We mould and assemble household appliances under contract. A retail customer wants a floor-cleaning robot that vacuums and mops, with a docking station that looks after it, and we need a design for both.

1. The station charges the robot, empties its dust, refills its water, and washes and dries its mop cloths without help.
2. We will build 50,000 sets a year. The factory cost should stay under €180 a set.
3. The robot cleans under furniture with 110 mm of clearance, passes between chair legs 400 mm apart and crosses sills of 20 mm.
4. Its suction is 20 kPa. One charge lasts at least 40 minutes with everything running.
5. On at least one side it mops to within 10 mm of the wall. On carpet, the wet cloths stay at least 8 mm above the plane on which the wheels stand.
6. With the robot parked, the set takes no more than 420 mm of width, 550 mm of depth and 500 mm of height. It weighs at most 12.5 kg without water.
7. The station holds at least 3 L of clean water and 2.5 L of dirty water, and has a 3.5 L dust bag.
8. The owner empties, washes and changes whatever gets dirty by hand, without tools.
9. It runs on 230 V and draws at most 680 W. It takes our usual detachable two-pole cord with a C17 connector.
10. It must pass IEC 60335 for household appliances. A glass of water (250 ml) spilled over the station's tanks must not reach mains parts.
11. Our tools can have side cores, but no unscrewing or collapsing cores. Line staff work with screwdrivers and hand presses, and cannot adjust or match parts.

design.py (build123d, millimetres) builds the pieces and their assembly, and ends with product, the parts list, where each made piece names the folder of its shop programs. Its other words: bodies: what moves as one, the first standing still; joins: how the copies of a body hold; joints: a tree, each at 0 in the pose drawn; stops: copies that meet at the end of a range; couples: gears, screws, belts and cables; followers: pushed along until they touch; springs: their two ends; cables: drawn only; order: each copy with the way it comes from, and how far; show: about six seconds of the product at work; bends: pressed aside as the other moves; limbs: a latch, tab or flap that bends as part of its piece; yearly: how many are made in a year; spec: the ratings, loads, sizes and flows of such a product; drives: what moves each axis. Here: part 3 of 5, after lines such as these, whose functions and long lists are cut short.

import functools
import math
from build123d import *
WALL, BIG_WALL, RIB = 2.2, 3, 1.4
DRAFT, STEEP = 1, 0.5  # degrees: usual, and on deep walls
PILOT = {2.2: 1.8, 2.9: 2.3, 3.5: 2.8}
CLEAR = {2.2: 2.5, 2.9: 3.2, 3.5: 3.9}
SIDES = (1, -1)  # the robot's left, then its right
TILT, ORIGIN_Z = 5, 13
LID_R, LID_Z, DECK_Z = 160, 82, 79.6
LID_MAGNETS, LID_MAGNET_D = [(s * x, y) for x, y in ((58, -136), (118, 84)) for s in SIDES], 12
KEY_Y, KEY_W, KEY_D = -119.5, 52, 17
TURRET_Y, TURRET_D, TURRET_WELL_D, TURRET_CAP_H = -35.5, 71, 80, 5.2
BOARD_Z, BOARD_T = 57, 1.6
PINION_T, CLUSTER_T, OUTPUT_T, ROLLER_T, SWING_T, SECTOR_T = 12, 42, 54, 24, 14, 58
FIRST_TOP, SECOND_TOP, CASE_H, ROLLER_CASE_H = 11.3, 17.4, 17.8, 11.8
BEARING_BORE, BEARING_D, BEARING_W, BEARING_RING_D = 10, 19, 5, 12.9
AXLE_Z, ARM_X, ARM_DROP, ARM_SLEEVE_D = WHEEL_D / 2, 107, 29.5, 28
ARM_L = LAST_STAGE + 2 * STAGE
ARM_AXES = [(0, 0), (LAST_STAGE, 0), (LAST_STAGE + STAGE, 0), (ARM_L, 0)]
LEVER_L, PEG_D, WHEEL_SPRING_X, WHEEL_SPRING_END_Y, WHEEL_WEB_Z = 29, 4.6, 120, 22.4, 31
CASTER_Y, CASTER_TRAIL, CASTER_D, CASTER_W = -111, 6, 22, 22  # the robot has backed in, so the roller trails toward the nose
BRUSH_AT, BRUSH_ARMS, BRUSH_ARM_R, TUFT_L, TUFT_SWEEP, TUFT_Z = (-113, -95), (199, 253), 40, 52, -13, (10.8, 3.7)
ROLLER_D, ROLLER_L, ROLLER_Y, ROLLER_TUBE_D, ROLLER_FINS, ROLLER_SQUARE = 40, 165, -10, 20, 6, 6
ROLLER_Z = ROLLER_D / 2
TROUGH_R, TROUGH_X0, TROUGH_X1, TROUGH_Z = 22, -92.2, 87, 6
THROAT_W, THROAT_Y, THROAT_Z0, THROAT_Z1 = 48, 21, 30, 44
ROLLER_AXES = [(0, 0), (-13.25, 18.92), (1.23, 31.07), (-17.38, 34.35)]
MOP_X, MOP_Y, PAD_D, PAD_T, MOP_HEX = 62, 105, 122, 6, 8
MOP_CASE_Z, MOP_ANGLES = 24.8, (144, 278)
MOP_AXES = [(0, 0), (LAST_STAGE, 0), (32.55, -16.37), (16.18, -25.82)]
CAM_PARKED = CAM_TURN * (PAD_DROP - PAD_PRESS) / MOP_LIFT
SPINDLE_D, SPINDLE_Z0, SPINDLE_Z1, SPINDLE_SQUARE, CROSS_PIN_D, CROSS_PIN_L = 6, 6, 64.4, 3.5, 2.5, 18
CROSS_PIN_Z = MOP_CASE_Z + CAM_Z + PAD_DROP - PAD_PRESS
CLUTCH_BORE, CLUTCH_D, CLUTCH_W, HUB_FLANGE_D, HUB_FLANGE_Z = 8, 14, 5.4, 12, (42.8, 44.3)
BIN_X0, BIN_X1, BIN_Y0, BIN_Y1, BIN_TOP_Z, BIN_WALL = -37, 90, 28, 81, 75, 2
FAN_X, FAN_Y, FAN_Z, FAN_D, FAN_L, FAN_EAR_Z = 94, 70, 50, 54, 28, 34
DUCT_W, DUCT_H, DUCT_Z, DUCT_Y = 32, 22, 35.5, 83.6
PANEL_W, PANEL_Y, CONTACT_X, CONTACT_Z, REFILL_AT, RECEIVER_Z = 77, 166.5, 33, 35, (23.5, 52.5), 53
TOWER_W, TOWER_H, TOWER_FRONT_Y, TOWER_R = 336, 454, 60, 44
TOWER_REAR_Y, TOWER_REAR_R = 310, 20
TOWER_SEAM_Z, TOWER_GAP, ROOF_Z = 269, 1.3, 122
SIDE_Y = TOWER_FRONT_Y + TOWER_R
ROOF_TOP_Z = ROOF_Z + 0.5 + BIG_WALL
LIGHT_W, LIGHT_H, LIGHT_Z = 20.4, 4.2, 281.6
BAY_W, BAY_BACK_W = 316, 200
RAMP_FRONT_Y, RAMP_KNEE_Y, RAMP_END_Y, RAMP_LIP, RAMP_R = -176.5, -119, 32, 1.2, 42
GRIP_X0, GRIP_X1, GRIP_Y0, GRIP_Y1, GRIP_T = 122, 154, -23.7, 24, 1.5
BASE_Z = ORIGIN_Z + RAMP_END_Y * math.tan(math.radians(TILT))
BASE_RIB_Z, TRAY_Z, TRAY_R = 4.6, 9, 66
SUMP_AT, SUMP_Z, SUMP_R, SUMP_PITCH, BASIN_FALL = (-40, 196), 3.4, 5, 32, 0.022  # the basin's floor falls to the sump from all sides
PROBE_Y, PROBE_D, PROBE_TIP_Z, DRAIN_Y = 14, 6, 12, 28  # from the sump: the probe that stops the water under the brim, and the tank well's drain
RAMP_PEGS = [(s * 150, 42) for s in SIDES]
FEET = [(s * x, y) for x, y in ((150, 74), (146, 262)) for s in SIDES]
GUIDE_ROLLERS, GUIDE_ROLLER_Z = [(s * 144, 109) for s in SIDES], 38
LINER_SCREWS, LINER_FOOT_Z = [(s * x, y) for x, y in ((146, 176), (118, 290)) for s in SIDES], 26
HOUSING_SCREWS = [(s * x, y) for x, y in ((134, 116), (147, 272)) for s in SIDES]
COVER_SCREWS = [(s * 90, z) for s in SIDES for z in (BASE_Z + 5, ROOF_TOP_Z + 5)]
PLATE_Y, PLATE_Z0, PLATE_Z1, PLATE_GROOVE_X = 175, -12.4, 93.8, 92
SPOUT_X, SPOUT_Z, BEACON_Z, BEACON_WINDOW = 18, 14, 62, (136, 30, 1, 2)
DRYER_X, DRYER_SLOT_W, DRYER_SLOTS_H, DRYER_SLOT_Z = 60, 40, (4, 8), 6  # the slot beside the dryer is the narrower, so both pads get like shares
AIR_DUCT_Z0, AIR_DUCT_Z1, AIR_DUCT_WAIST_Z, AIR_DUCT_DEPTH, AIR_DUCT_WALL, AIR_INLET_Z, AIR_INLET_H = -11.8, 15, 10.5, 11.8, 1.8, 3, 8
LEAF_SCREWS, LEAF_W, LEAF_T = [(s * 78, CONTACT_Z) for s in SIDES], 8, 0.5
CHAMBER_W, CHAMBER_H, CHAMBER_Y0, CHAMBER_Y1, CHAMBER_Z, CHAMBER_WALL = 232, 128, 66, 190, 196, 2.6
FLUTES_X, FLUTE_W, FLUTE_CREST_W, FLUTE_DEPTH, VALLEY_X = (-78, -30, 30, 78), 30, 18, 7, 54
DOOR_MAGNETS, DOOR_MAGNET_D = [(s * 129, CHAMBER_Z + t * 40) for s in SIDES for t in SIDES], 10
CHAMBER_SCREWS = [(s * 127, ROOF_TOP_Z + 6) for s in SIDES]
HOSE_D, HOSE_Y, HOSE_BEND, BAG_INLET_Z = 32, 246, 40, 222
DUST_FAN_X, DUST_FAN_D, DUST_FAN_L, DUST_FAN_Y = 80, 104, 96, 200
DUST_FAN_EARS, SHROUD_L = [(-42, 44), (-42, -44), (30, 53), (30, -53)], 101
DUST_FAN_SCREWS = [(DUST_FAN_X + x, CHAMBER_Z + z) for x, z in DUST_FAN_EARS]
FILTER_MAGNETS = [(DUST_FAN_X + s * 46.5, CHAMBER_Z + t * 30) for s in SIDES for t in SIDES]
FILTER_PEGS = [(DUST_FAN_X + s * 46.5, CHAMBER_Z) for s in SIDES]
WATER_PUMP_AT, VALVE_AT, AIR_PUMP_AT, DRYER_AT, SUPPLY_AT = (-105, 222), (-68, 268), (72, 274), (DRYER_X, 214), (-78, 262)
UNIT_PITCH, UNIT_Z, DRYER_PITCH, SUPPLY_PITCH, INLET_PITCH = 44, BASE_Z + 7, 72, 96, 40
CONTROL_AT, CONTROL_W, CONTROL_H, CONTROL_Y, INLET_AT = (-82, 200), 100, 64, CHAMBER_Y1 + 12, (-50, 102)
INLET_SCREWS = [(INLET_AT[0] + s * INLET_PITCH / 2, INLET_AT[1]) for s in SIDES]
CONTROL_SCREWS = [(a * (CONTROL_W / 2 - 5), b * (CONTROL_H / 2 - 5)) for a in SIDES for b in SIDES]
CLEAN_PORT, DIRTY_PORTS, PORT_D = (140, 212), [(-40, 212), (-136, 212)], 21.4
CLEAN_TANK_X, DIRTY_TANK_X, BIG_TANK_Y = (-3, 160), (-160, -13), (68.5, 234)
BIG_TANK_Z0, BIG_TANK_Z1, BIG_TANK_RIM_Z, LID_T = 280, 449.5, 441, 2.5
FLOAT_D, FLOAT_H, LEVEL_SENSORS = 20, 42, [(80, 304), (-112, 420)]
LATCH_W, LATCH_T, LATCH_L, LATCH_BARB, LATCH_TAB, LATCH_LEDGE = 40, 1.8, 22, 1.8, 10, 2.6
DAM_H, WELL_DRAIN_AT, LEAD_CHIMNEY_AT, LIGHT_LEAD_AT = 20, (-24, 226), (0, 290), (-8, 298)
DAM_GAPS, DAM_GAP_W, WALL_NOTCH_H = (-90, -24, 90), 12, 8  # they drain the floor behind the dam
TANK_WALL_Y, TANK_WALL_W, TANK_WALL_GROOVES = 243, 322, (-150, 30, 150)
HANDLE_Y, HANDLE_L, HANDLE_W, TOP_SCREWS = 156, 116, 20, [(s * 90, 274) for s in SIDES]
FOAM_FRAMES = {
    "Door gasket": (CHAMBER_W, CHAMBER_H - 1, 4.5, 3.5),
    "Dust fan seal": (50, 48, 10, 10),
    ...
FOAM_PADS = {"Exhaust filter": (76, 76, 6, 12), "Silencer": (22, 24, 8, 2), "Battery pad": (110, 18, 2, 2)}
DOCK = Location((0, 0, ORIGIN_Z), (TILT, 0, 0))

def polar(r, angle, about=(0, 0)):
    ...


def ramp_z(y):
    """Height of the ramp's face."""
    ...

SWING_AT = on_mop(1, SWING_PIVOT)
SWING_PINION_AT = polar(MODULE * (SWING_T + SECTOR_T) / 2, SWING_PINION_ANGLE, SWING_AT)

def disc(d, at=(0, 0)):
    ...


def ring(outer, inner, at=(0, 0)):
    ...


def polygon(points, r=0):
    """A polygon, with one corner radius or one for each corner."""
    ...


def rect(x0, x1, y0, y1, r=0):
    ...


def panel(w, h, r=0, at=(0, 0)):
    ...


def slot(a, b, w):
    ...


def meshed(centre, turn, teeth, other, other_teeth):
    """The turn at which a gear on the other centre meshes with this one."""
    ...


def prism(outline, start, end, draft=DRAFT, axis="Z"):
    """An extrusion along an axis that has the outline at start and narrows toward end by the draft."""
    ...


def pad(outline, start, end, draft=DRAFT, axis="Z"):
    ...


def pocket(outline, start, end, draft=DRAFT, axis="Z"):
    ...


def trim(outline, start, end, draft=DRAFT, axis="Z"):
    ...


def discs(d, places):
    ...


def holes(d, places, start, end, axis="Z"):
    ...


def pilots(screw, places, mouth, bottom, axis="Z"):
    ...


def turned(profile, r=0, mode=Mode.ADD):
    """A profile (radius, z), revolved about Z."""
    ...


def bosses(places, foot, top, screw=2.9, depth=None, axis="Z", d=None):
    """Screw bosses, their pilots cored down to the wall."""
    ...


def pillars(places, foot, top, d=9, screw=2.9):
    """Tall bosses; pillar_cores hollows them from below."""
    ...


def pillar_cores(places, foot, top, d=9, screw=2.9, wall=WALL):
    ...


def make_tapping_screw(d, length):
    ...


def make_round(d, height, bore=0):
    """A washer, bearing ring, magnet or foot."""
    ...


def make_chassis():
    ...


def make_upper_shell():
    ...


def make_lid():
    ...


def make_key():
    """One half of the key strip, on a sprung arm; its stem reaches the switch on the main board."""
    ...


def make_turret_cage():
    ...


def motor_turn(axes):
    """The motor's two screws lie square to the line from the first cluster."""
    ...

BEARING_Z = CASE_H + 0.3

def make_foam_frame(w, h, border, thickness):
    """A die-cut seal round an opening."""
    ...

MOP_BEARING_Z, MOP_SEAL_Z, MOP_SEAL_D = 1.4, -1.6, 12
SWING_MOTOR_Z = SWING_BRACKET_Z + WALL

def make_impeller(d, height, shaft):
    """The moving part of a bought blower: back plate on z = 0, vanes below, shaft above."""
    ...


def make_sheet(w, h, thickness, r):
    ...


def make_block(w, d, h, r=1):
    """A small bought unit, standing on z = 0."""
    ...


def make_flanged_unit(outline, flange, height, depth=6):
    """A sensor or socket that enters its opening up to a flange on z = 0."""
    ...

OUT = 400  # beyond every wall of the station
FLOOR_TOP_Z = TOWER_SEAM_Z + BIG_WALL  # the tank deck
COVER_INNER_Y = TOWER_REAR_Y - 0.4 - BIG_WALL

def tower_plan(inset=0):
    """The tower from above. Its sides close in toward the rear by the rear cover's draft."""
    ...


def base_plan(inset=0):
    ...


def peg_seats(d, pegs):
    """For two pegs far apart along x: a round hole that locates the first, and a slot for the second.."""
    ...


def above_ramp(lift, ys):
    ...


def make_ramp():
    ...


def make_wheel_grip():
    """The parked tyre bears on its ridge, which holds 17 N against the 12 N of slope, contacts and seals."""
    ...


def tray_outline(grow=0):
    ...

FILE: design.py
def basin_z(r):
    """Height of the basin's floor, so far from the sump."""
    return SUMP_Z + BASIN_FALL * (r - SUMP_R)


def basin(wall=0):
    """The basin's hollow, or its outside."""
    with BuildPart() as p:
        pad(tray_outline(0.6 + wall) + slot((SUMP_AT[0], MOP_Y), (SUMP_AT[0], SUMP_AT[1] + DRAIN_Y), 20 + 2 * wall), BASE_Z, 0)
        with Locations((*SUMP_AT, -wall)):
            turned([(0, SUMP_Z), (SUMP_R, SUMP_Z), (OUT, basin_z(OUT)), (OUT, -1), (0, -1)], mode=Mode.SUBTRACT)
    return p.part


def unit_screws(at, pitch=UNIT_PITCH):
    return [(at[0] + s * pitch / 2, at[1]) for s in SIDES]


BASE_UNITS = unit_screws(WATER_PUMP_AT) + unit_screws(VALVE_AT) + unit_screws(AIR_PUMP_AT) + unit_screws(DRYER_AT, DRYER_PITCH) + unit_screws(SUMP_AT, SUMP_PITCH)


def cover_pilots(high):
    return prism(discs(PILOT[3.5], COVER_SCREWS[high::2]), COVER_INNER_Y - 11.5, OUT, 0, "Y")


def cover_blocks(high):
    for x, z in COVER_SCREWS[high::2]:
        pad(rect(x - 3.8, x + 3.8, COVER_INNER_Y - 13.5, COVER_INNER_Y - 0.4), z - 5, z + 3.8)
        pocket(rect(x - 2, x + 2, COVER_INNER_Y - 11.7, COVER_INNER_Y - 3.6), z - 5 - BIG_WALL, z - 3.4)
    add(cover_pilots(high), mode=Mode.SUBTRACT)

def make_base():
    under = BASE_Z - BIG_WALL
    with BuildPart() as p:
        pad(base_plan(), 0.8, BASE_Z, STEEP)
        with BuildPart(mode=Mode.SUBTRACT):
            pad(base_plan(BIG_WALL) + rect(-140, 140, RAMP_END_Y + 2.3, SIDE_Y), 0.8, under, STEEP)
            add(basin(WALL), mode=Mode.SUBTRACT)
            pocket(discs(17, FEET), under, 2)
            for x in (-104, 0, 104):
                pocket(rect(x - 1, x + 1, 157 if x else 172, OUT), under, BASE_RIB_Z + 3)
            pocket(rect(-OUT, OUT, 239, 241), under, BASE_RIB_Z)
        with BuildPart():
            pad(discs(7.7, LINER_SCREWS), LINER_FOOT_Z, BASE_Z, -STEEP)
            pad(discs(6.4, BASE_UNITS), UNIT_Z, BASE_Z, -STEEP)
            pad(discs(11, GUIDE_ROLLERS), GUIDE_ROLLER_Z - 0.2, BASE_Z, -STEEP)
            pad(discs(6.4, GUIDE_ROLLERS), GUIDE_ROLLER_Z - 0.2, GUIDE_ROLLER_Z + 10.2, STEEP)
            foot = (DOCK * Pos(0, PLATE_Y, PLATE_Z0)).position.Y
            with Locations(*[(s * PLATE_GROOVE_X, y) for s in SIDES for y in (foot - 1.3, foot + WALL + 1.1)]):
                pad(panel(12, 1.8), BASE_Z, BASE_Z + 3)
        with BuildPart(mode=Mode.SUBTRACT):
            add(basin())
            pad(discs(12, FEET), BASE_Z, BASE_RIB_Z)
            pad(peg_seats(5, RAMP_PEGS), BASE_Z, under, 0)
            pad(discs(PILOT[3.5], LINER_SCREWS), LINER_FOOT_Z, LINER_FOOT_Z - 11.2, STEEP)
            pad(discs(PILOT[2.9], BASE_UNITS), UNIT_Z, UNIT_Z - 8.5, STEEP)
            pad(discs(PILOT[2.9], GUIDE_ROLLERS), GUIDE_ROLLER_Z + 10.2, GUIDE_ROLLER_Z, STEEP)
            pad(discs(6.4, GUIDE_ROLLERS), GUIDE_ROLLER_Z - 2.5, under, -STEEP)
        cover_blocks(0)
    return p.part


def make_wash_tray():
    """Ribs scrub the spinning pads."""
    floor = TRAY_Z + WALL
    with BuildPart() as p:
        pad(tray_outline(), TRAY_Z, 36, STEEP)
        pocket(tray_outline(-1.9), 36, floor, STEEP)
        pocket(polygon([(MOP_Y - 70, ramp_z(MOP_Y - 70) - 0.8), (MOP_Y + 70, ramp_z(MOP_Y + 70) + 3), (MOP_Y + 70, 60), (MOP_Y - 70, 60)]), -OUT, OUT, 0, "X")
        with BuildPart():
            with Locations(*[(s * MOP_X, MOP_Y) for s in SIDES]):
                with PolarLocations(0, 6, 30):
                    pad(rect(19, 60, -1.1, 1.1), floor, 36, STEEP)
            pocket(above_ramp(0, (0, 200)), -OUT, OUT, 0, "X")
        for foot in [(a * 85, MOP_Y + b * 35) for a in SIDES for b in SIDES]:
            pad(ring(9, 5.6, foot), TRAY_Z, basin_z(math.dist(foot, SUMP_AT) + 4.5))
        with Locations((0, MOP_Y - 44), (0, MOP_Y + 44)):
            with GridLocations(4, 0, 7, 1):
                pocket(panel(1.8, 24, 0.6), floor, TRAY_Z, 0)
    return p.part


SUMP_PIPE_D, SUMP_PIPE_Z = 9, UNIT_Z + 14


def make_sump_pipe():
    """The dirty water's hose draws the basin empty through it. Its plate carries the level probe and the spigot of the tank well's drain."""
    screws, pipes, mouth = unit_screws((0, 0), SUMP_PITCH), [(0, 0), (0, DRAIN_Y)], SUMP_Z + 1.2
    with BuildPart() as p:
        pad(slot(*screws, 12) + slot(*pipes, 11.6), UNIT_Z, UNIT_Z + 2, 0)
        pad(discs(SUMP_PIPE_D, pipes), SUMP_PIPE_Z, UNIT_Z + 2, -STEEP)
        for at, end in zip(pipes, (mouth, BASE_Z - 1)):
            pad(disc(SUMP_PIPE_D, at), end, UNIT_Z, -STEEP)
            pocket(disc(6, at), end, SUMP_PIPE_Z, -STEEP)
        holes(PROBE_D + 0.15, [(0, PROBE_Y)], UNIT_Z, UNIT_Z + 2)
        holes(CLEAR[2.9], screws, UNIT_Z, UNIT_Z + 2)
    return p.part


def chamber_pilots():
    return prism(discs(PILOT[3.5], CHAMBER_SCREWS), CHAMBER_Y0 + BIG_WALL + 11.7, -OUT, 0, "Y")


INLET_Y = COVER_INNER_Y - 0.4


def inlet_pilots():
    return prism(discs(PILOT[2.9], INLET_SCREWS), INLET_Y - 7.6, OUT, 0, "Y")


HOSE_HOLES = [(-38, 203), (-38, 226), (-64, 208), (-128, 200), (138, 232), (-8, 280)]


def make_bay_liner():
    """The bay's roof and walls; its pillars stand on the base and carry the upper housing."""
    under, x0, x1 = ROOF_TOP_Z - BIG_WALL, BAY_W / 2, BAY_BACK_W / 2
    with BuildPart() as p:
        pad(tower_plan(3.7), under, ROOF_TOP_Z, 0)
        for s in SIDES:
            wall = [(x0, SIDE_Y - 1.2), (x0 + 5.2, SIDE_Y - 1.2), (x0 + 5.2, SIDE_Y + 0.7), (x0 + 1.9, SIDE_Y + 0.7), (x0 + 1.9, 124.8), (x1 + 2.8, 175), (x1 + 2.8, 182), (x1 + 0.9, 182), (x1 + 0.9, 174.1), (x0, 124)]
            pad(polygon([(s * x, y) for x, y in wall][::s]), BASE_Z, under, -STEEP)
        with BuildPart():
            pad(discs(13.6, LINER_SCREWS), LINER_FOOT_Z, under, -STEEP)
            pad(discs(11.4, HOUSING_SCREWS), TOWER_SEAM_Z - 9, ROOF_TOP_Z, -STEEP)
            pad(discs(7.7, HOUSING_SCREWS), TOWER_SEAM_Z - 9, TOWER_SEAM_Z)
            pad(discs(6.4, unit_screws(SUPPLY_AT, SUPPLY_PITCH)), ROOF_TOP_Z + 7, ROOF_TOP_Z, -STEEP)
            for x, z in CHAMBER_SCREWS:
                pad(rect(x - 3.8, x + 3.8, CHAMBER_Y0 + BIG_WALL, CHAMBER_Y0 + BIG_WALL + 13.5), ROOF_TOP_Z, z + 3.8, STEEP)
            add(chamber_pilots(), mode=Mode.SUBTRACT)
            with Locations((-VALLEY_X, CHAMBER_Y1 - 12), (VALLEY_X, CHAMBER_Y1 - 12)):
                pad(panel(2, 20), ROOF_TOP_Z, CHAMBER_Z - CHAMBER_H / 2 - BIG_WALL + 0.2)
            top = (DOCK * Pos(0, PLATE_Y, PLATE_Z1)).position.Y
            with Locations(*[(s * PLATE_GROOVE_X, y) for s in SIDES for y in (top - 1.1, top + WALL + 1.4)]):
                pad(panel(12, 1.8), under, under - 3)
        with BuildPart(mode=Mode.SUBTRACT):
            pad(discs(8.4, LINER_SCREWS), LINER_FOOT_Z + 2.5, ROOF_TOP_Z, -STEEP)
            pad(discs(CLEAR[3.5], LINER_SCREWS), LINER_FOOT_Z, under, 0)
            pad(discs(6.2, HOUSING_SCREWS), TOWER_SEAM_Z - 14, under, -STEEP)
            pad(discs(PILOT[3.5], HOUSING_SCREWS), TOWER_SEAM_Z, TOWER_SEAM_Z - 11.5, STEEP)
            pad(discs(PILOT[2.9], unit_screws(SUPPLY_AT, SUPPLY_PITCH)), ROOF_TOP_Z + 7, ROOF_TOP_Z - 1.4, STEEP)
            pad(disc(HOSE_D + 8, (0, HOSE_Y)) + discs(20, HOSE_HOLES), ROOF_TOP_Z, under, 0)
            pad(Sketch() + [panel(4, 10, 0, (x, CHAMBER_Y0 + BIG_WALL + 6.7)) for x, _ in CHAMBER_SCREWS], under, ROOF_TOP_Z + 2.6)
        cover_blocks(1)
        for x, z in INLET_SCREWS:  # posts for the mains inlet
            pad(rect(x - 3.4, x + 3.4, INLET_Y - 9.4, INLET_Y), under, z - 3.4, STEEP)
            pocket(rect(x - 1.6, x + 1.6, INLET_Y - 7.6, INLET_Y - 2), ROOF_TOP_Z, z + 3.2, STEEP)
        add(inlet_pilots(), mode=Mode.SUBTRACT)
    return p.part


PLATE_BACK_Y, NOZZLE_Y, REFILL_NOZZLE_Y = PLATE_Y + WALL, PANEL_Y + 2.8, PANEL_Y + 3.85


def air_duct_outline(inset=0):
    x0, x1 = DRYER_X - DRYER_SLOT_W / 2 - 4.5 + inset, DRYER_X + DRYER_SLOT_W / 2 + 4.5 - inset
    left = [(x1, AIR_DUCT_Z0 + inset), (x1, AIR_DUCT_Z1 - inset), (x0, AIR_DUCT_Z1 - inset), (x0, AIR_DUCT_WAIST_Z - inset)]
    return polygon(left + [(-x, z) for x, z in reversed(left)], 1)


def make_dock_plate():
    """The bay's back wall, square to the robot: dust nozzle, contacts, beacon, refill nozzle, spouts, and a slot of warm air for each pad.."""
    nozzle, spouts = (0, DUCT_Z), [(s * SPOUT_X, SPOUT_Z) for s in SIDES]
    heels = [(x + math.copysign(LEAF_FOOT / 2, x), z) for x, z in LEAF_SCREWS]
    slots = [panel(DRYER_SLOT_W, h, 1.5, (s * DRYER_X, DRYER_SLOT_Z)) for s, h in zip(SIDES, DRYER_SLOTS_H)]
    with BuildPart() as p:
        pad(rect(-BAY_BACK_W / 2 + 0.2, BAY_BACK_W / 2 - 0.2, PLATE_Z0, PLATE_Z1), PLATE_BACK_Y, PLATE_Y, 0, "Y")
        pad(panel(DUCT_W + 3, DUCT_H + 4, 7, nozzle), PLATE_Y, NOZZLE_Y, DRAFT, "Y")
        pad(disc(HOSE_D - 0.04, nozzle), PLATE_BACK_Y, PLATE_BACK_Y + 12, STEEP, "Y")
        pad(discs(5.5, spouts), PLATE_Y, PLATE_Y - 7, DRAFT, "Y")
        pad(discs(4.5, spouts) + disc(4.5, REFILL_AT), PLATE_BACK_Y, PLATE_BACK_Y + 7, DRAFT, "Y")
        pad(disc(10, REFILL_AT), PLATE_Y, REFILL_NOZZLE_Y, DRAFT, "Y")
        pad(discs(4, [(s * 24, 27) for s in SIDES]), PLATE_Y, PANEL_Y + 0.05, DRAFT, "Y")  # the robot parks against these
        pad(Sketch() + [panel(5, 1.2, 0, (x + math.copysign(3, x), z + s * (LEAF_W / 2 + 0.75))) for x, z in LEAF_SCREWS for s in SIDES], PLATE_Y, PLATE_Y - 1.2, DRAFT, "Y")  # keep the leaves level
        pad(discs(5, LEAF_SCREWS), PLATE_BACK_Y, PLATE_BACK_Y + 5, STEEP, "Y")
        pad(air_duct_outline(AIR_DUCT_WALL + 0.1) - air_duct_outline(AIR_DUCT_WALL + 1.3), PLATE_BACK_Y, PLATE_BACK_Y + 1.2, DRAFT, "Y")  # locates the air duct for its weld
        pilots(2.2, LEAF_SCREWS, PLATE_Y, PLATE_BACK_Y + 5, "Y")
        pocket(disc(HOSE_D - 4, nozzle), PLATE_BACK_Y + 12, PLATE_BACK_Y, STEEP, "Y")
        pocket(panel(DUCT_W - 5, DUCT_H - 4, 8, nozzle), PANEL_Y, PLATE_BACK_Y, STEEP, "Y")
        pocket(discs(2.4, spouts + [REFILL_AT]), PLATE_BACK_Y + 7, PANEL_Y, STEEP, "Y")
        pocket(discs(3.6, heels) + panel(20, 7, 2, (0, BEACON_Z)) + slots, PLATE_Y, PLATE_BACK_Y, 0, "Y")
    return p.part


AIR_DUCT_Y = PLATE_BACK_Y + AIR_DUCT_DEPTH


def make_air_duct():
    """Welded behind the dock plate, it leads the dryer's air to both slots.."""
    with BuildPart() as p:
        pad(air_duct_outline(), PLATE_BACK_Y, AIR_DUCT_Y, DRAFT, "Y")
        pocket(air_duct_outline(AIR_DUCT_WALL), PLATE_BACK_Y, AIR_DUCT_Y - AIR_DUCT_WALL, DRAFT, "Y")
        pocket(panel(DRYER_SLOT_W + 3.4, AIR_INLET_H + 3.6, 2.4, (DRYER_X, AIR_INLET_Z)), AIR_DUCT_Y, AIR_DUCT_Y - AIR_DUCT_WALL, 0, "Y")
    return p.part


def make_nozzle_seal():
    """A thin flared lip: it gives to 4 N, and the fan's suction draws it onto the robot's panel.."""
    flare, height, mouth = 35, 3.3, lambda grow: panel(DUCT_W - 5 + 2 * grow, DUCT_H - 3.6 + 2 * grow, 3 + grow)
    with BuildPart() as p:
        pad(mouth(2), 0, 1, 0)
        pad(mouth(2), 1, height, -flare)
        pocket(mouth(0.95), 1, height, -flare)
        pocket(mouth(0), 0, 1, 0)
    return p.part


def make_refill_seal():
    with BuildPart() as p:
        pad(ring(10, 4), 0, 4, 0)
    return p.part


LEAF_FOOT, LEAF_ARM, LEAF_TIP, LEAF_ANGLE, LEAF_TIP_ANGLE, LEAF_BEND_R = 12, 40, 6, 11.5, 28, 1
LEAF_STROKE = 3.5  # free, its crest stands so much farther out: it presses with 1.6 N


def make_leaf_contact():
    """Its foot lies on z = 0 with the screw at the origin; the arm is drawn as the parked robot holds it."""
    t, r = LEAF_T, LEAF_BEND_R
    knee = (LEAF_FOOT / 2, t / 2)
    shoulder = polar(LEAF_ARM, LEAF_ANGLE, knee)
    with BuildPart() as p:
        with BuildSketch(mode=Mode.PRIVATE) as side:
            with BuildLine():
                FilletPolyline((-LEAF_FOOT / 2, t / 2), knee, shoulder, polar(LEAF_TIP, -LEAF_TIP_ANGLE, shoulder), radius=r + t / 2)
            trace(line_width=t)
        pad(side.sketch, -LEAF_W / 2, LEAF_W / 2, 0, "Y")
        holes(CLEAR[2.2], [(0, 0)], 0, t)
    return p.part


def make_guide_roller():
    with BuildPart() as p:
        turned([(3.3, 0), (9.8, 0), (10, 5), (9.8, 10), (3.3, 10)])
        pocket(ring(16, 10.4), 0, 3.9)
        pocket(ring(16, 10.4), 10, 6.1)
    return p.part


def make_rear_cover():
    """Sides and back of the lower tower."""
    top, rear = TOWER_SEAM_Z - TOWER_GAP, TOWER_REAR_Y - 0.4
    with BuildPart() as p:
        pad(tower_plan(0.4) - tower_plan(0.4 + BIG_WALL), 0, top + 1, 0)
        trim(rect(-OUT, OUT, 0.6, top + 0.9), SIDE_Y, rear + 1, STEEP, "Y")
        holes(CLEAR[3.5], COVER_SCREWS, COVER_INNER_Y, rear, "Y")
        pocket(Pos(*INLET_AT) * inlet_flange(0.4), COVER_INNER_Y, rear, 0, "Y")
        with BuildSketch(mode=Mode.PRIVATE) as grille:
            with Locations((DUST_FAN_X, CHAMBER_Z), (DRYER_AT[0], 78)):
                with GridLocations(0, 7, 1, 10):
                    SlotOverall(70, 3.5)
        pocket(grille.sketch, COVER_INNER_Y, rear, 0, "Y")
        holes(LID_MAGNET_D + 0.2, FILTER_MAGNETS, rear, rear - 1, "Y")
        pocket(peg_seats(4, FILTER_PEGS), rear, rear - 1.8, 0, "Y")
    return p.part


def make_filter_frame():
    """Magnets hold it outside the rear cover, with the exhaust filter in it; a fingertip behind its lip pulls it off."""
    middle, face, (w, h, depth, r) = (DUST_FAN_X, CHAMBER_Z), TOWER_REAR_Y - 0.4, FOAM_PADS["Exhaust filter"]
    back = face + depth
    with BuildPart() as p:
        pad(panel(110, h + 2, 6, middle), face, face + 2.6, DRAFT, "Y")
        pad(panel(w + 5, h + 5, r + 2.5, middle), face, back + WALL, DRAFT, "Y")
        pad(rect(DUST_FAN_X - 20, DUST_FAN_X + 20, CHAMBER_Z + h / 2 - 4, CHAMBER_Z + h / 2 + 14, [0, 0, 6, 6]), back, back + WALL, DRAFT, "Y")
        pad(discs(3.8, FILTER_PEGS), face + 0.5, face - 1.5, DRAFT, "Y")
        pocket(panel(w - 0.2, h - 0.2, r, middle), face, back, STEEP, "Y")
        with BuildSketch(mode=Mode.PRIVATE) as grille:
            with Locations(middle):
                with GridLocations(0, 7, 1, 10):
                    SlotOverall(70, 3.5)
        pocket(grille.sketch, back, back + WALL, 0, "Y")
        holes(LID_MAGNET_D + 0.2, FILTER_MAGNETS, face, face + 1, "Y")
    return p.part


DOOR_PEGS = [(s * 130, CHAMBER_Z) for s in SIDES]


def make_door():
    """The lower front panel; it closes the bag chamber."""
    inner = TOWER_FRONT_Y + 0.4 + BIG_WALL
    with BuildPart() as p:
        pad(tower_plan(0.4) - tower_plan(0.4 + BIG_WALL), ROOF_Z - 1, TOWER_SEAM_Z, 0)
        trim(rect(-OUT, OUT, ROOF_Z - 0.3, TOWER_SEAM_Z - TOWER_GAP + 0.3), SIDE_Y - 2.2, TOWER_FRONT_Y - 1, STEEP, "Y")
        # The ribs bear the dust fan's 20 kPa, and prop the chamber's flutes at its mouth
        pad(Sketch() + [panel(1.8, CHAMBER_H - 2 * FLUTE_DEPTH - 0.6, 0, (x, CHAMBER_Z)) for x in (0, *FLUTES_X, -VALLEY_X, VALLEY_X, -102, 102)], inner, inner + 8, STEEP, "Y")
        pad(discs(DOOR_MAGNET_D + 2.6, DOOR_MAGNETS), inner - 0.5, CHAMBER_Y0 - 0.1, DRAFT, "Y")
        pad(discs(3.8, DOOR_PEGS), inner - 0.5, CHAMBER_Y0 + 5, DRAFT, "Y")
        holes(DOOR_MAGNET_D + 0.15, DOOR_MAGNETS, CHAMBER_Y0, CHAMBER_Y0 - 2.1, "Y")
    return p.part


def chamber_section(wall=0):
    """Roof and floor are fluted: under the dust fan's 20 kPa they sag 1 mm, at 6 MPa."""
    w, h, slant = CHAMBER_W / 2 + wall, CHAMBER_H / 2 + wall, 0.45 * wall
    flute = [(FLUTE_W / 2 - slant, h), (FLUTE_CREST_W / 2 - slant, h - FLUTE_DEPTH), (slant - FLUTE_CREST_W / 2, h - FLUTE_DEPTH), (slant - FLUTE_W / 2, h)]
    roof = [(w, h)] + [(x + dx, z) for x in reversed(FLUTES_X) for dx, z in flute] + [(-w, h)]
    radii = [8 + wall] + [0] * (len(roof) - 2) + [8 + wall]
    return polygon([(s * x, CHAMBER_Z + s * z) for s in SIDES for x, z in roof], radii * 2)


def make_bag_chamber():
    """It carries the dust fan and the control board on its back.."""
    flange, back, inlet, outlet = CHAMBER_Y0 + BIG_WALL, CHAMBER_Y1 + CHAMBER_WALL, (0, BAG_INLET_Z), (DUST_FAN_X, CHAMBER_Z)
    with BuildPart() as p:
        pad(rect(-136, 136, ROOF_TOP_Z + 0.3, TOWER_SEAM_Z - 2, 3), CHAMBER_Y0, flange, 0, "Y")
        pad(chamber_section(CHAMBER_WALL), flange, back, STEEP, "Y")
        pad(Sketch() + [panel(CHAMBER_W + 20, 3, 0, (0, CHAMBER_Z + s * 21)) for s in SIDES], flange, CHAMBER_Y1 - 20, STEEP, "Y")  # ribs on its sides
        pad(disc(HOSE_D - 0.04, inlet), back, back + 12, STEEP, "Y")
        bosses(DUST_FAN_SCREWS, back, DUST_FAN_Y + 1, 3.5, 10.6, "Y")
        bosses([(CONTROL_AT[0] + y, CONTROL_AT[1] + x) for x, y in CONTROL_SCREWS], back, CONTROL_Y, axis="Y")
        pocket(chamber_section(), CHAMBER_Y0, CHAMBER_Y1, STEEP, "Y")
        pad(Sketch() + [panel(1.6, CHAMBER_H - 24, 0, (s * x, CHAMBER_Z)) for x in (45, 76.5, 108) for s in SIDES], CHAMBER_Y1, CHAMBER_Y1 - 7, STEEP, "Y")  # keep the bag off the grille
        pad(disc(HOSE_D, inlet), CHAMBER_Y1, CHAMBER_Y1 - 10, STEEP, "Y")
        pad(disc(HOSE_D - 0.3, inlet), CHAMBER_Y1 - 10, CHAMBER_Y1 - 16, 10, "Y")  # leads the bag's collar on
        pocket(disc(HOSE_D - 4.2, inlet), back + 12, CHAMBER_Y1 - 16, STEEP, "Y")
        with BuildSketch(mode=Mode.PRIVATE) as grille:
            with Locations(outlet):
                with GridLocations(7, 0, 7, 1):
                    SlotOverall(44, 4.4, rotation=90)
        pocket(grille.sketch, CHAMBER_Y1, back, 0, "Y")
        holes(DOOR_MAGNET_D + 0.15, DOOR_MAGNETS, CHAMBER_Y0, CHAMBER_Y0 + 2, "Y")
        pocket(peg_seats(4, DOOR_PEGS), CHAMBER_Y0, flange, 0, "Y")
        holes(CLEAR[3.5], CHAMBER_SCREWS, CHAMBER_Y0, flange, "Y")
        holes(7.2, CHAMBER_SCREWS, CHAMBER_Y0, CHAMBER_Y0 + 1, "Y")
    return p.part


def make_dust_bag():
    """Its collar has a stiff arm, which slides between the roof's middle flutes and ends in a finger loop at the chamber's mouth."""
    shell = lambda inset: panel(CHAMBER_W - 6 - 2 * inset, CHAMBER_H - 2 * FLUTE_DEPTH - 3 - 2 * inset, 14 - inset, (0, CHAMBER_Z))
    front, collar, top, half = CHAMBER_Y0 + 6, CHAMBER_Y1 - 9, CHAMBER_Z + CHAMBER_H / 2 - 1.5, FLUTES_X[2] - FLUTE_W / 2 - 1
    with BuildPart() as p:
        pad(shell(0), front + 3, collar, 0, "Y")
        pocket(shell(0.8), front + 3.8, collar - 0.8, 0, "Y")
        pad(panel(64, 52, 6, (0, BAG_INLET_Z)) + rect(-half, half, BAG_INLET_Z, top), collar, collar + 3, 0, "Y")
        pad(rect(-half, half, top - 2, top), front, collar, 0, "Y")
        pad(rect(-half, half, top - 32, top, [half - 1, half - 1, 0, 0]) - disc(19, (0, top - 18)), front, front + 2, 0, "Y")
        holes(HOSE_D - 0.9, [(0, BAG_INLET_Z)], collar - 2, CHAMBER_Y1, "Y")
    return p.part


def make_dust_hose():
    start = (DOCK * Pos(0, PLATE_BACK_Y + 1, DUCT_Z)).position
    rise = start.Z + (HOSE_Y - start.Y) * math.tan(math.radians(TILT))
    with BuildPart() as p:
        with BuildLine() as path:
            FilletPolyline(start, (0, HOSE_Y, rise), (0, HOSE_Y, BAG_INLET_Z), (0, CHAMBER_Y1 + 3.6, BAG_INLET_Z), radius=HOSE_BEND)
        with BuildSketch(Plane(path.line @ 0, z_dir=path.line % 0)):
            add(ring(HOSE_D + 3, HOSE_D))
        sweep()
    return p.part


def make_dust_fan():
    """A bypass vacuum motor along +y, its inlet on y = 0."""
    r = DUST_FAN_D / 2
    with BuildPart() as p:
        pad(disc(DUST_FAN_D), 0, 34, 0, "Y")
        pad(disc(66), 34, DUST_FAN_L, 0, "Y")
        pad(Sketch() + [slot((0.8 * x, 0.8 * z), (x, z), 10) for x, z in DUST_FAN_EARS], 1, 4, 0, "Y")
        holes(DUST_FAN_D - 4, [(0, 0)], 8, 32, "Y")
        holes(38, [(0, 0)], 0, 8, "Y")
        holes(3.06, [(0, 0)], 32, 60, "Y")
        holes(12, [polar(r - 10, 45 * k) for k in range(8)], 32, 34, "Y")
        holes(CLEAR[3.5], DUST_FAN_EARS, 0, 5, "Y")
    return p.part


def make_fan_shroud():
    """A silencer round the dust fan, held by the fan's screws.."""
    r, mouth, end = DUST_FAN_D / 2 + 1.2, 4, SHROUD_L
    with BuildPart() as p:
        pad(disc(2 * r + 5.6), mouth, end + 2.8, STEEP, "Y")
        pad(Sketch() + [slot((0.8 * x, 0.8 * z), (x, z), 10) for x, z in DUST_FAN_EARS], mouth, mouth + 2.5, 0, "Y")
        pocket(disc(2 * r), mouth, end, STEEP, "Y")
        with BuildSketch(mode=Mode.PRIVATE) as grille:
            with GridLocations(0, 7, 1, 10):
                SlotOverall(70, 3.5)
        pocket(grille.sketch, end, end + 2.8, 0, "Y")
        pocket(rect(-r - 4, -r + 4, -4, 4), end + 2.8, end - 18, STEEP, "Y")  # for the motor's leads
        holes(CLEAR[3.5], DUST_FAN_EARS, mouth, mouth + 2.5, "Y")
    return p.part


def make_footed_unit(w, d, h, pitch=UNIT_PITCH, barrel=0):
    """A bought pump, valve, blower or supply on two feet; barrel is its motor."""
    with BuildPart() as p:
        pad(panel(w, d, 3), 0, h, 0)
        pad(slot((-pitch / 2, 0), (pitch / 2, 0), 9), 0, 2, 0)
        if barrel:
            pad(disc(min(w, d) - 2), h, h + barrel, 0)
        holes(CLEAR[2.9], unit_screws((0, 0), pitch), 0, 2)
    return p.part


def make_dryer():
    mouth = (DOCK * Pos(0, AIR_DUCT_Y - AIR_DUCT_WALL, AIR_INLET_Z)).position
    y, nozzle = mouth.Y - 1 - DRYER_AT[1], (0, mouth.Z - UNIT_Z)
    with BuildPart() as p:
        add(make_footed_unit(60, 44, 66, DRYER_PITCH))
        pad(panel(DRYER_SLOT_W + 3, AIR_INLET_H + 3, 2.5, nozzle), -20, y, 0, "Y")
        pocket(panel(DRYER_SLOT_W, AIR_INLET_H, 1, nozzle), y, 10, 0, "Y")
        holes(34, [(0, 36)], 22, 0, "Y")
    return p.part


def make_control_board():
    with BuildPart() as p:
        pad(panel(CONTROL_W, CONTROL_H), 0, BOARD_T, 0)
        holes(3.2, CONTROL_SCREWS, 0, BOARD_T)
    return p.part


PORTS = [CLEAN_PORT, *DIRTY_PORTS]
SEAL_D, SEAL_H, TOP_PILLAR_Z, DECK_RIBS = PORT_D + 7, 6, TOWER_H - 10, (-112, -72, 14, 46, 78, 112)


def light_slot(grow=0):
    return slot((-(LIGHT_W - LIGHT_H) / 2, LIGHT_Z), ((LIGHT_W - LIGHT_H) / 2, LIGHT_Z), LIGHT_H + 2 * grow)


def light_hole():
    return prism(light_slot(), TOWER_FRONT_Y + 4.2, -OUT, 0, "Y")


def make_upper_housing():
    dam, wide_spigots, chimney = TANK_WALL_Y + BIG_WALL + 0.2, [DIRTY_PORTS[0], WELL_DRAIN_AT], FLOOR_TOP_Z + DAM_H + 4
    with BuildPart() as p:
        pad(tower_plan(-0.8), TOWER_H, TOWER_SEAM_Z, STEEP)
        pocket(tower_plan(BIG_WALL - 0.8), TOWER_H, FLOOR_TOP_Z, STEEP)
        with BuildPart():
            pad(Sketch() + [ring(SEAL_D + 4, SEAL_D, at) for at in PORTS], FLOOR_TOP_Z, FLOOR_TOP_Z + SEAL_H)
            pad(discs(SUMP_PIPE_D, wide_spigots) + discs(6, PORTS[::2]), TOWER_SEAM_Z, TOWER_SEAM_Z - 10)
            pad(Sketch() + [slot((x, 73), (x, 302), 1.8) for x in DECK_RIBS], TOWER_SEAM_Z, TOWER_SEAM_Z - 5.5)
            pad(tower_plan(2.2) & rect(-OUT, OUT, dam, dam + WALL), FLOOR_TOP_Z, FLOOR_TOP_Z + DAM_H, STEEP)
            pad(disc(14, LEAD_CHIMNEY_AT), FLOOR_TOP_Z, chimney, STEEP)
            pad(Sketch() + [ring(12, 8.4, at) for at in HOUSING_SCREWS], FLOOR_TOP_Z, BIG_TANK_Z0 - 0.5)
            pillars(TOP_SCREWS, FLOOR_TOP_Z, TOP_PILLAR_Z, 11.4, 2.9)
            pad(Sketch() + [rect(x - 0.9, x + 0.9, 74, 230) for x in DECK_RIBS], FLOOR_TOP_Z, BIG_TANK_Z0)  # with those below, they bear 8 kg of water
            with Locations(*[(x, TANK_WALL_Y - 1.1) for x in TANK_WALL_GROOVES]):
                pad(panel(12, 1.8), FLOOR_TOP_Z, FLOOR_TOP_Z + 6)
            for x0, x1 in (CLEAN_TANK_X, DIRTY_TANK_X):
                pad(rect(x0 + 45, x1 - 45, BIG_TANK_Y[1] - 0.6, BIG_TANK_Y[1] + 1.4), FLOOR_TOP_Z, BIG_TANK_Z0 + 14)
        with BuildPart(mode=Mode.SUBTRACT):
            pad(discs(6, wide_spigots) + discs(3.6, PORTS[::2]), FLOOR_TOP_Z, TOWER_SEAM_Z - 10)
            pad(discs(CLEAR[3.5], HOUSING_SCREWS), FLOOR_TOP_Z, TOWER_SEAM_Z, 0)
            pad(disc(10, LEAD_CHIMNEY_AT), TOWER_SEAM_Z, chimney, STEEP)
            pad(Sketch() + [panel(DAM_GAP_W, WALL + 2, 0, (x, dam + WALL / 2)) for x in DAM_GAPS], FLOOR_TOP_Z + DAM_H + 1, FLOOR_TOP_Z, STEEP)
            add(pillar_cores(TOP_SCREWS, TOWER_SEAM_Z, TOP_PILLAR_Z, 11.4, 2.9, 2.5))
        add(light_hole(), mode=Mode.SUBTRACT)
    return p.part


def make_light_pipe():
    with BuildPart() as p:
        pad(light_slot(-0.05), TOWER_FRONT_Y + 3.75, TOWER_FRONT_Y + 0.75, 0, "Y")
        pad(panel(LIGHT_W + 6, LIGHT_H + 5, 1.5, (0, LIGHT_Z)), TOWER_FRONT_Y + 3.75, TOWER_FRONT_Y + 5, 0, "Y")
    return p.part


def make_port_seal():
    """A thin lip, which the suction under it draws tight; a tank's spigot slides in it with 3 N."""
    r, tip, root = SEAL_D / 2 - 0.03, PORT_D / 2 - 0.45, PORT_D / 2 + 0.3
    with BuildPart() as p:
        turned([(root, 0), (r, 0), (r, SEAL_H), (r - 1, SEAL_H), (r - 1.1, 1.2), (root + 0.8, 1.2), (tip + 0.8, SEAL_H - 0.6), (tip, SEAL_H - 1.2)])
    return p.part


def big_tank_outline(clean, grow=0):
    (x0, x1), (y0, y1) = CLEAN_TANK_X if clean else DIRTY_TANK_X, BIG_TANK_Y
    radii = [6, TOWER_R - 8, 6, 6] if clean else [TOWER_R - 8, 6, 6, 6]
    return polygon([(x0 - grow, y0 - grow), (x1 + grow, y0 - grow), (x1 + grow, y1 + grow), (x0 - grow, y1 + grow)], [r + grow for r in radii])


def make_big_tank(clean):
    """The clean tank drains through a valve."""
    floor, ports = BIG_TANK_Z0 + WALL, [CLEAN_PORT] if clean else DIRTY_PORTS
    foot, top = FLOOR_TOP_Z + 0.8, floor if clean else BIG_TANK_RIM_Z - 6
    with BuildPart() as p:
        pad(big_tank_outline(clean), BIG_TANK_RIM_Z, BIG_TANK_Z0, STEEP)
        pad(big_tank_outline(clean, 1), BIG_TANK_Z1, BIG_TANK_RIM_Z, STEEP)
        with Locations((handle_at(clean)[0], sum(BIG_TANK_Y) / 2)):  # the latches catch under these ribs
            with GridLocations(9, 0, 5, 1):
                pad(panel(1.8, BIG_TANK_Y[1] - BIG_TANK_Y[0] + 2 * LATCH_LEDGE), BIG_TANK_Z1, TOWER_H - LID_T - LATCH_L + 0.05, STEEP)
        pocket(big_tank_outline(clean, -WALL), BIG_TANK_Z1, floor, STEEP)
        pad(discs(PORT_D, ports), BIG_TANK_Z0, foot, STEEP)
        chamfer(p.edges().group_by(Axis.Z)[0], 1)
        if not clean:
            pad(discs(PORT_D, ports), floor, top, STEEP)
        pocket(discs(PORT_D - 4.2, ports), foot, top, STEEP)
    return p.part


def lid_outline(clean):
    seam = (CLEAN_TANK_X[0] + DIRTY_TANK_X[1]) / 2
    return tower_plan(2.7) & rect(*((seam + 0.4, OUT) if clean else (-OUT, seam - 0.4)), 0, BIG_TANK_Y[1] + 5.5)


def handle_at(clean):
    return sum(CLEAN_TANK_X if clean else DIRTY_TANK_X) / 2, HANDLE_Y


def make_big_lid(clean):
    """Two long latches hold it, and bear the tank when it is carried. Out of the well, a finger lifts each by its tab with 11 N.."""
    under, (x, y) = TOWER_H - LID_T, handle_at(clean)
    with BuildPart() as p:
        pad(lid_outline(clean), under, TOWER_H, 0)
        pad(big_tank_outline(clean, -WALL - 0.15) - big_tank_outline(clean, -WALL - 2), under, under - 7)
        pad(panel(HANDLE_L + 5, 25, 2, (x, y)), under, TOWER_H - 8.4)
        pad(panel(HANDLE_L - 14, 85, 30, (x, y)), under, TOWER_H - 30, 8)
        pocket(panel(HANDLE_L - 18.4, 80.6, 27.8, (x, y)), TOWER_H, TOWER_H - 27.6, 7.4)
        pocket(panel(HANDLE_L + 0.4, HANDLE_W + 0.4, 1.2, (x, y)), TOWER_H, TOWER_H - 6)
        with Locations(Location((x, BIG_TANK_Y[0] - LATCH_LEDGE, under), (180, 0, 0)), Location((x, BIG_TANK_Y[1] + LATCH_LEDGE, under), (0, 180, 0))):
            pad(rect(-LATCH_W / 2, LATCH_W / 2, -LATCH_BARB - 0.4, LATCH_T + 0.3), -0.2, LATCH_L + LATCH_TAB, STEEP)
            pocket(rect(-LATCH_W / 2 - 0.6, LATCH_W / 2 + 0.6, -LATCH_BARB - 0.7, 0.4), -LID_T, LATCH_L, STEEP)
            pocket(polygon([(-LATCH_LEDGE, LATCH_L + 1), (-LATCH_BARB - 0.2, LATCH_L + 1), (0.2, LATCH_L + 4.5), (0.7, LATCH_L + LATCH_TAB), (-LATCH_LEDGE, LATCH_L + LATCH_TAB)]), -LATCH_W, LATCH_W, 0, "X")
    return p.part


def make_lid_gasket():
    with BuildPart() as p:
        pad(big_tank_outline(False, 0.9) - big_tank_outline(False, -WALL - 0.1), 0, 3, 0)
    return p.part


def make_handle():
    with BuildPart() as p:
        pad(panel(HANDLE_L, HANDLE_W, 1), TOWER_H - 6, TOWER_H)
        pocket(panel(HANDLE_L - 12, HANDLE_W - 5, 1), TOWER_H - 6, TOWER_H - LID_T)
    return p.part


def make_top_cover():
    """Closes the housing behind the tanks.."""
    under = TOWER_H - LID_T
    outline = lambda inset: tower_plan(2.7 + inset) & rect(-OUT, OUT, BIG_TANK_Y[1] + 6.3 + inset, OUT)
    with BuildPart() as p:
        pad(outline(-0.1), under - 20, TOWER_H, STEEP)
        pocket(outline(2.3), under - 20, under, STEEP)
        pad(discs(11.4, TOP_SCREWS), under, TOP_PILLAR_Z)
        with Locations(*[(x, TANK_WALL_Y + BIG_WALL + 1.1) for x in TANK_WALL_GROOVES]):
            pad(panel(12, 1.8), under, under - 6)
        pocket(discs(6.8, TOP_SCREWS), TOWER_H, TOP_PILLAR_Z + WALL)
        holes(CLEAR[2.9], TOP_SCREWS, TOP_PILLAR_Z, TOWER_H)
    return p.part


def make_tank_wall():
    """The back of the tank well."""
    z0, z1 = FLOOR_TOP_Z, TOWER_H - LID_T - 0.2
    with BuildPart() as p:
        pad(rect(-TANK_WALL_W / 2, TANK_WALL_W / 2, z0, z1, 2), TANK_WALL_Y, TANK_WALL_Y + BIG_WALL, 0, "Y")
        with GridLocations(60, 0, 5, 1):
            pad(rect(-0.9, 0.9, z0 + DAM_H + 2, z1 - 12), TANK_WALL_Y + BIG_WALL, TANK_WALL_Y + 11, STEEP, "Y")
        pocket(disc(7, LIGHT_LEAD_AT) + [panel(8.2, 14.2, 1, at) for at in LEVEL_SENSORS], TANK_WALL_Y, TANK_WALL_Y + BIG_WALL, 0, "Y")
        pocket(Sketch() + [panel(DAM_GAP_W, 2 * WALL_NOTCH_H, 0, (x, z0)) for x in DAM_GAPS], TANK_WALL_Y, TANK_WALL_Y + BIG_WALL, 0, "Y")
    return p.part


def inlet_flange(grow=0):
    return panel(31 + 2 * grow, 22.5 + 2 * grow, 4 + grow) + slot(*unit_screws((0, 0), INLET_PITCH), 10 + 2 * grow)


def make_mains_inlet():
    """IEC 60320 C18, with a screw flange."""
    with BuildPart() as p:
        pad(inlet_flange(), 0, -3, 0)
        pad(panel(27.2, 19.3, 3), 0, 17, 0)
        pocket(polygon([(-12.25, -8.25), (12.25, -8.25), (12.25, 3.5), (7.5, 8.25), (-7.5, 8.25), (-12.25, 3.5)]), -3, 14, 0)
        pad(panel(2, 4, 0, (7, -2)) + panel(2, 4, 0, (-7, -2)), 14, 2, 0)
        holes(CLEAR[2.9], unit_screws((0, 0), INLET_PITCH), -3, 0)
    return p.part


# ---------------------------------------------------------------- Places

FLIP = Rot(180, 0, 0)
TO_REAR, TO_FRONT, TO_LEFT, TO_RIGHT = Rot(-90, 0, 0), Rot(90, 0, 0), Rot(0, 90, 0), Rot(0, -90, 0)  # where a piece's z points
ARMS = [DOCK * Location(Plane((s * ARM_X, 0, AXLE_Z), (0, -1, 0), (s, 0, 0))) for s in SIDES]

MOPS = [DOCK * Location((s * MOP_X, MOP_Y, MOP_CASE_Z), (0, 0, turn)) for s, turn in zip(SIDES, MOP_ANGLES)]
HUBS = [mop * Rot(0, 0, s * CAM_PARKED) for s, mop in zip(SIDES, MOPS)]
PADS = [hub * Pos(0, 0, -MOP_CASE_Z) for hub in HUBS]
ROLLER_DRIVE = DOCK * Location(Plane((TROUGH_X1, ROLLER_Y, ROLLER_Z), (0, 1, 0), (1, 0, 0)))
ROLLER = ROLLER_DRIVE * Pos(0, 0, -TROUGH_X1)
CASTER, BRUSH, TURRET = DOCK * Location((0, CASTER_Y, 0), (0, 0, 180)), DOCK * Pos(*BRUSH_AT), DOCK * Pos(0, TURRET_Y)
CASTER_AXLE = CASTER * Pos(0, CASTER_TRAIL, CASTER_D / 2) * TO_LEFT
CONTROL = Pos(CONTROL_AT[0], CONTROL_Y, CONTROL_AT[1]) * TO_REAR * Rot(0, 0, 90)
INLET = Pos(INLET_AT[0], INLET_Y - 0.13, INLET_AT[1]) * TO_FRONT
LEAVES = [DOCK * Pos(x, PLATE_Y, z) * TO_FRONT * Rot(0, 0, turn) for (x, z), turn in zip(LEAF_SCREWS, (180, 0))]
DRIVES = [(frame, ARM_AXES) for frame in ARMS] + [(frame, MOP_AXES) for frame in MOPS] + [(ROLLER_DRIVE, ROLLER_AXES)]
SWING_TURN = meshed(SWING_AT, MOP_ANGLES[1], SECTOR_T, SWING_PINION_AT, SWING_T)
SWING_MOTOR = DOCK * Pos(*SWING_PINION_AT, SWING_MOTOR_Z)
WHEEL_SPRING_L, WHEEL_SPRING_D, WHEEL_SPRING_WIRE = ARM_L + WHEEL_SPRING_END_Y - PEG_D / 2 - 0.1, 7, 0.8
WHEEL_SPRING_Y = PEG_D / 2 - ARM_L
BUMPER_SPRING_D, BUMPER_SPRING_WIRE, MOP_SPRING_D, MOP_SPRING_WIRE = 6, 0.4, 11.4, 0.7
MOP_WASHER_Z, MOP_WASHER_T = CROSS_PIN_Z + CROSS_PIN_D / 2, 0.5
MOP_SPRING_L = MOP_CASE_Z + HUB_FLANGE_Z[0] - MOP_WASHER_Z - MOP_WASHER_T
INLET_FLAP_Z = THROAT_Z1 + 6
INLET_FLAP = DOCK * Location((0, BIN_Y0 + BIN_WALL + (BIN_TOP_Z - INLET_FLAP_Z) * math.tan(math.radians(STEEP)), INLET_FLAP_Z), (STEEP - 90, 0, 0))


def gear_places(frame, axes):
    """Second cluster (or idler), first cluster and motor pinion, each turned into mesh."""
    first = (ROLLER_T, CLUSTER_T) if axes is ROLLER_AXES else (OUTPUT_T, PINION_T)
    turn, places = 0, []
    for k, (teeth, other) in enumerate([first, (CLUSTER_T, PINION_T), (CLUSTER_T, PINION_T)]):
        turn = meshed(axes[k], turn, teeth, axes[k + 1], other)
        places.append(frame * Location((*axes[k + 1], 0), (0, 0, turn)))
    return places


def motor_place(frame, axes, z=0):
    return frame * Location((*axes[3], z), (0, 0, motor_turn(axes)))


def spots(frame, places, z, turn=Rot()):
    return [frame * Pos(*at, z) * turn for at in places]


def spots_y(frame, places, y, turn):
    return [frame * Pos(x, y, z) * turn for x, z in places]


def copies(places, shape):
    return [place * shape for place in places]


WORLD = Location()
GEARS = [gear_places(*drive) for drive in DRIVES]
WHEEL_MOTORS = [motor_place(frame, ARM_AXES) for frame in ARMS]
MOP_MOTORS = [motor_place(frame, MOP_AXES, CASE_H + WALL) * Rot(0, 180, 0) for frame in MOPS]
ROLLER_MOTOR = motor_place(ROLLER_DRIVE, ROLLER_AXES)
ROBOT_FAN_AXIS = DOCK * Pos(FAN_X + 14.6, FAN_Y, FAN_Z) * TO_LEFT
DUST_FAN_AXIS = Pos(DUST_FAN_X, DUST_FAN_Y + 31.6, CHAMBER_Z) * TO_REAR

if __name__ == "__main__":
    screw, small_screw, big_screw = make_tapping_screw(2.9, 9.5), make_tapping_screw(2.2, 6.5), make_tapping_screw(3.5, 13)
    short_screw, magnet, thin_magnet, washer = make_tapping_screw(2.9, 6.5), make_round(8, 2), make_round(LID_MAGNET_D, 1), make_round(9, 0.8, 3.2)
    inner_ring, outer_ring = make_round(BEARING_RING_D, BEARING_W, BEARING_BORE), make_round(BEARING_D, BEARING_W, BEARING_RING_D + 0.1)
    bearings = [frame * Pos(0, 0, BEARING_Z) for frame in ARMS] + [frame * Pos(0, 0, MOP_BEARING_Z) for frame in MOPS]
    assembly = Compound(children=[
        # Station
        make_base(),  # Base-1
        make_ramp(),  # Ramp-1
        make_wash_tray(),  # Wash tray-1
        make_bay_liner(),  # Bay liner-1
        make_rear_cover(),  # Rear cover-1
        make_door(),  # Door-1
        make_bag_chamber(),  # Bag chamber-1
        make_upper_housing(),  # Upper housing-1
        make_top_cover(),  # Top cover-1
        make_tank_wall(),  # Tank wall-1
        make_light_pipe(),  # Light pipe-1
        Pos(0, TOWER_FRONT_Y + 5, LIGHT_Z) * TO_REAR * make_block(22, 8, 2.4),  # Status light-1
        make_big_tank(True),  # Clean tank-1
        make_big_tank(False),  # Dirty tank-1
        make_big_lid(True),  # Clean tank lid-1
        make_big_lid(False),  # Dirty tank lid-1
        Pos(0, 0, TOWER_H - LID_T - 3) * make_lid_gasket(),  # Lid gasket-1
        *copies(spots(WORLD, [handle_at(True), handle_at(False)], 0), make_handle()),  # Handle
        Pos(*CLEAN_PORT, FLOOR_TOP_Z + 0.8) * make_round(PORT_D - 3.8, 3, 4),  # Tank valve-1
        Pos(*DIRTY_PORTS[0], FLOOR_TOP_Z + 0.8) * make_round(PORT_D - 3.8, 3, 8),  # Sludge valve-1
        *copies([Pos(x, BIG_TANK_Y[1] - 15, z) for (x, _), z in zip(LEVEL_SENSORS, (BIG_TANK_Z0 + WALL, TOWER_H - LID_T - FLOAT_H))], make_round(FLOAT_D, FLOAT_H)),  # Float
        *copies(spots_y(WORLD, LEVEL_SENSORS, TANK_WALL_Y + BIG_WALL, TO_REAR), make_flanged_unit(panel(8, 14, 1), panel(12, 18, 1), 3, 9)),  # Level sensor
        Pos(*SUMP_AT) * make_sump_pipe(),  # Sump pipe-1
        Pos(SUMP_AT[0], SUMP_AT[1] + PROBE_Y, UNIT_Z + 2) * make_flanged_unit(disc(PROBE_D), disc(10), 5, UNIT_Z + 2 - PROBE_TIP_Z),  # Basin probe-1
        *copies(spots(WORLD, PORTS, FLOOR_TOP_Z), make_port_seal()),  # Port seal
        Pos(0, CHAMBER_Y0, CHAMBER_Z) * TO_FRONT * make_foam_frame(*FOAM_FRAMES["Door gasket"]),  # Door gasket-1
        *copies(spots_y(WORLD, DOOR_MAGNETS, CHAMBER_Y0 - 0.1, TO_FRONT) + spots_y(WORLD, DOOR_MAGNETS, CHAMBER_Y0, TO_REAR), make_round(DOOR_MAGNET_D, 2)),  # Door magnet
        make_dust_bag(),  # Dust bag-1
        make_dust_hose(),  # Dust hose-1
        Pos(DUST_FAN_X, DUST_FAN_Y, CHAMBER_Z) * make_dust_fan(),  # Dust fan-1
        DUST_FAN_AXIS * make_impeller(90, 20, 28.3),  # Dust impeller-1
        Pos(DUST_FAN_X, DUST_FAN_Y, CHAMBER_Z) * make_fan_shroud(),  # Fan shroud-1
        Pos(DUST_FAN_X, DUST_FAN_Y + SHROUD_L + 2.8, CHAMBER_Z) * TO_REAR * make_foam_frame(*FOAM_FRAMES["Exhaust seal"]),  # Exhaust seal-1
        make_filter_frame(),  # Filter frame-1
        Pos(DUST_FAN_X, TOWER_REAR_Y - 0.4, CHAMBER_Z) * TO_REAR * make_sheet(*FOAM_PADS["Exhaust filter"]),  # Exhaust filter-1
        *copies(spots_y(WORLD, FILTER_MAGNETS, TOWER_REAR_Y - 1.4, TO_REAR) + spots_y(WORLD, FILTER_MAGNETS, TOWER_REAR_Y - 0.4, TO_REAR), thin_magnet),  # Filter magnet
        Pos(DUST_FAN_X, CHAMBER_Y1 + CHAMBER_WALL, CHAMBER_Z) * TO_REAR * make_foam_frame(*FOAM_FRAMES["Dust fan seal"]),  # Dust fan seal-1
        DOCK * make_dock_plate(),  # Dock plate-1
        DOCK * Pos(0, NOZZLE_Y, DUCT_Z) * TO_FRONT * make_nozzle_seal(),  # Nozzle seal-1
        DOCK * make_air_duct(),  # Air duct-1
        DOCK * Pos(REFILL_AT[0], REFILL_NOZZLE_Y, REFILL_AT[1]) * TO_FRONT * make_refill_seal(),  # Refill seal-1
        *copies(LEAVES, make_leaf_contact()),  # Leaf contact
        DOCK * Pos(0, PLATE_BACK_Y, BEACON_Z) * TO_REAR * make_block(28, 13, 9),  # Beacon-1
        DOCK * Pos(0, PLATE_Y, BEACON_Z + 11) * TO_FRONT * make_sheet(*BEACON_WINDOW),  # Beacon window-1
        *copies(spots(DOCK, [(s * (GRIP_X0 + GRIP_X1) / 2, 0) for s in SIDES], -GRIP_T), make_wheel_grip()),  # Wheel grip
        *copies(spots(WORLD, GUIDE_ROLLERS, GUIDE_ROLLER_Z), make_guide_roller()),  # Guide roller
        *copies(spots(WORLD, GUIDE_ROLLERS, GUIDE_ROLLER_Z + 10.2), washer),  # Guide washer
        *copies(spots(WORLD, FEET, 2), make_round(12, -2)),  # Foot
        Pos(*WATER_PUMP_AT, UNIT_Z) * make_footed_unit(30, 30, 28, barrel=34),  # Water pump-1
        Pos(*VALVE_AT, UNIT_Z) * make_footed_unit(26, 20, 18, barrel=22),  # Water valve-1
        Pos(*AIR_PUMP_AT, UNIT_Z) * make_footed_unit(32, 32, 30, barrel=40),  # Air pump-1
        Pos(*DRYER_AT, UNIT_Z) * make_dryer(),  # Dryer-1
        Pos(*SUPPLY_AT, ROOF_TOP_Z + 7) * make_footed_unit(84, 46, 32, SUPPLY_PITCH),  # Power supply-1
        INLET * make_mains_inlet(),  # Mains inlet-1
        CONTROL * make_control_board(),  # Control board-1
        *copies(spots(WORLD, LINER_SCREWS, LINER_FOOT_Z + 2.5), big_screw),  # Liner screw
        *copies(spots(WORLD, HOUSING_SCREWS, FLOOR_TOP_Z), big_screw),  # Housing screw
        *copies(spots_y(WORLD, COVER_SCREWS, TOWER_REAR_Y - 0.4, TO_REAR), big_screw),  # Rear screw
        *copies(spots_y(WORLD, CHAMBER_SCREWS, CHAMBER_Y0 + 1, TO_FRONT), big_screw),  # Chamber screw
        *copies(spots_y(WORLD, DUST_FAN_SCREWS, DUST_FAN_Y + 6.5, TO_REAR), big_screw),  # Dust fan screw
        *copies(spots(WORLD, BASE_UNITS, UNIT_Z + 2) + spots(WORLD, unit_screws(SUPPLY_AT, SUPPLY_PITCH), ROOF_TOP_Z + 9), screw),  # Unit screw
        *copies(spots(INLET, unit_screws((0, 0), INLET_PITCH), -3, FLIP), screw),  # Inlet screw
        *copies(spots(WORLD, TOP_SCREWS, TOP_PILLAR_Z + WALL), screw),  # Top screw
        *copies(spots(WORLD, GUIDE_ROLLERS, GUIDE_ROLLER_Z + 11), screw),  # Guide screw
        *copies(spots(CONTROL, CONTROL_SCREWS, BOARD_T), screw),  # Control screw
        *copies([leaf * Pos(0, 0, LEAF_T) for leaf in LEAVES], small_screw),  # Leaf screw

        # Robot: shells and bumper
        DOCK * make_chassis(),  # Chassis-1
        DOCK * make_upper_shell(),  # Upper shell-1
        DOCK * make_lid(),  # Lid-1
        *copies(spots(DOCK, LID_MAGNETS, DECK_Z - 1) + spots(DOCK, LID_MAGNETS, DECK_Z + 0.1), thin_magnet),  # Lid magnet
        *copies([DOCK * Location((0, KEY_Y, 0), (0, 0, turn)) for turn in (0, 180)], make_key()),  # Key
        TURRET * make_turret_cage(),  # Turret cage-1
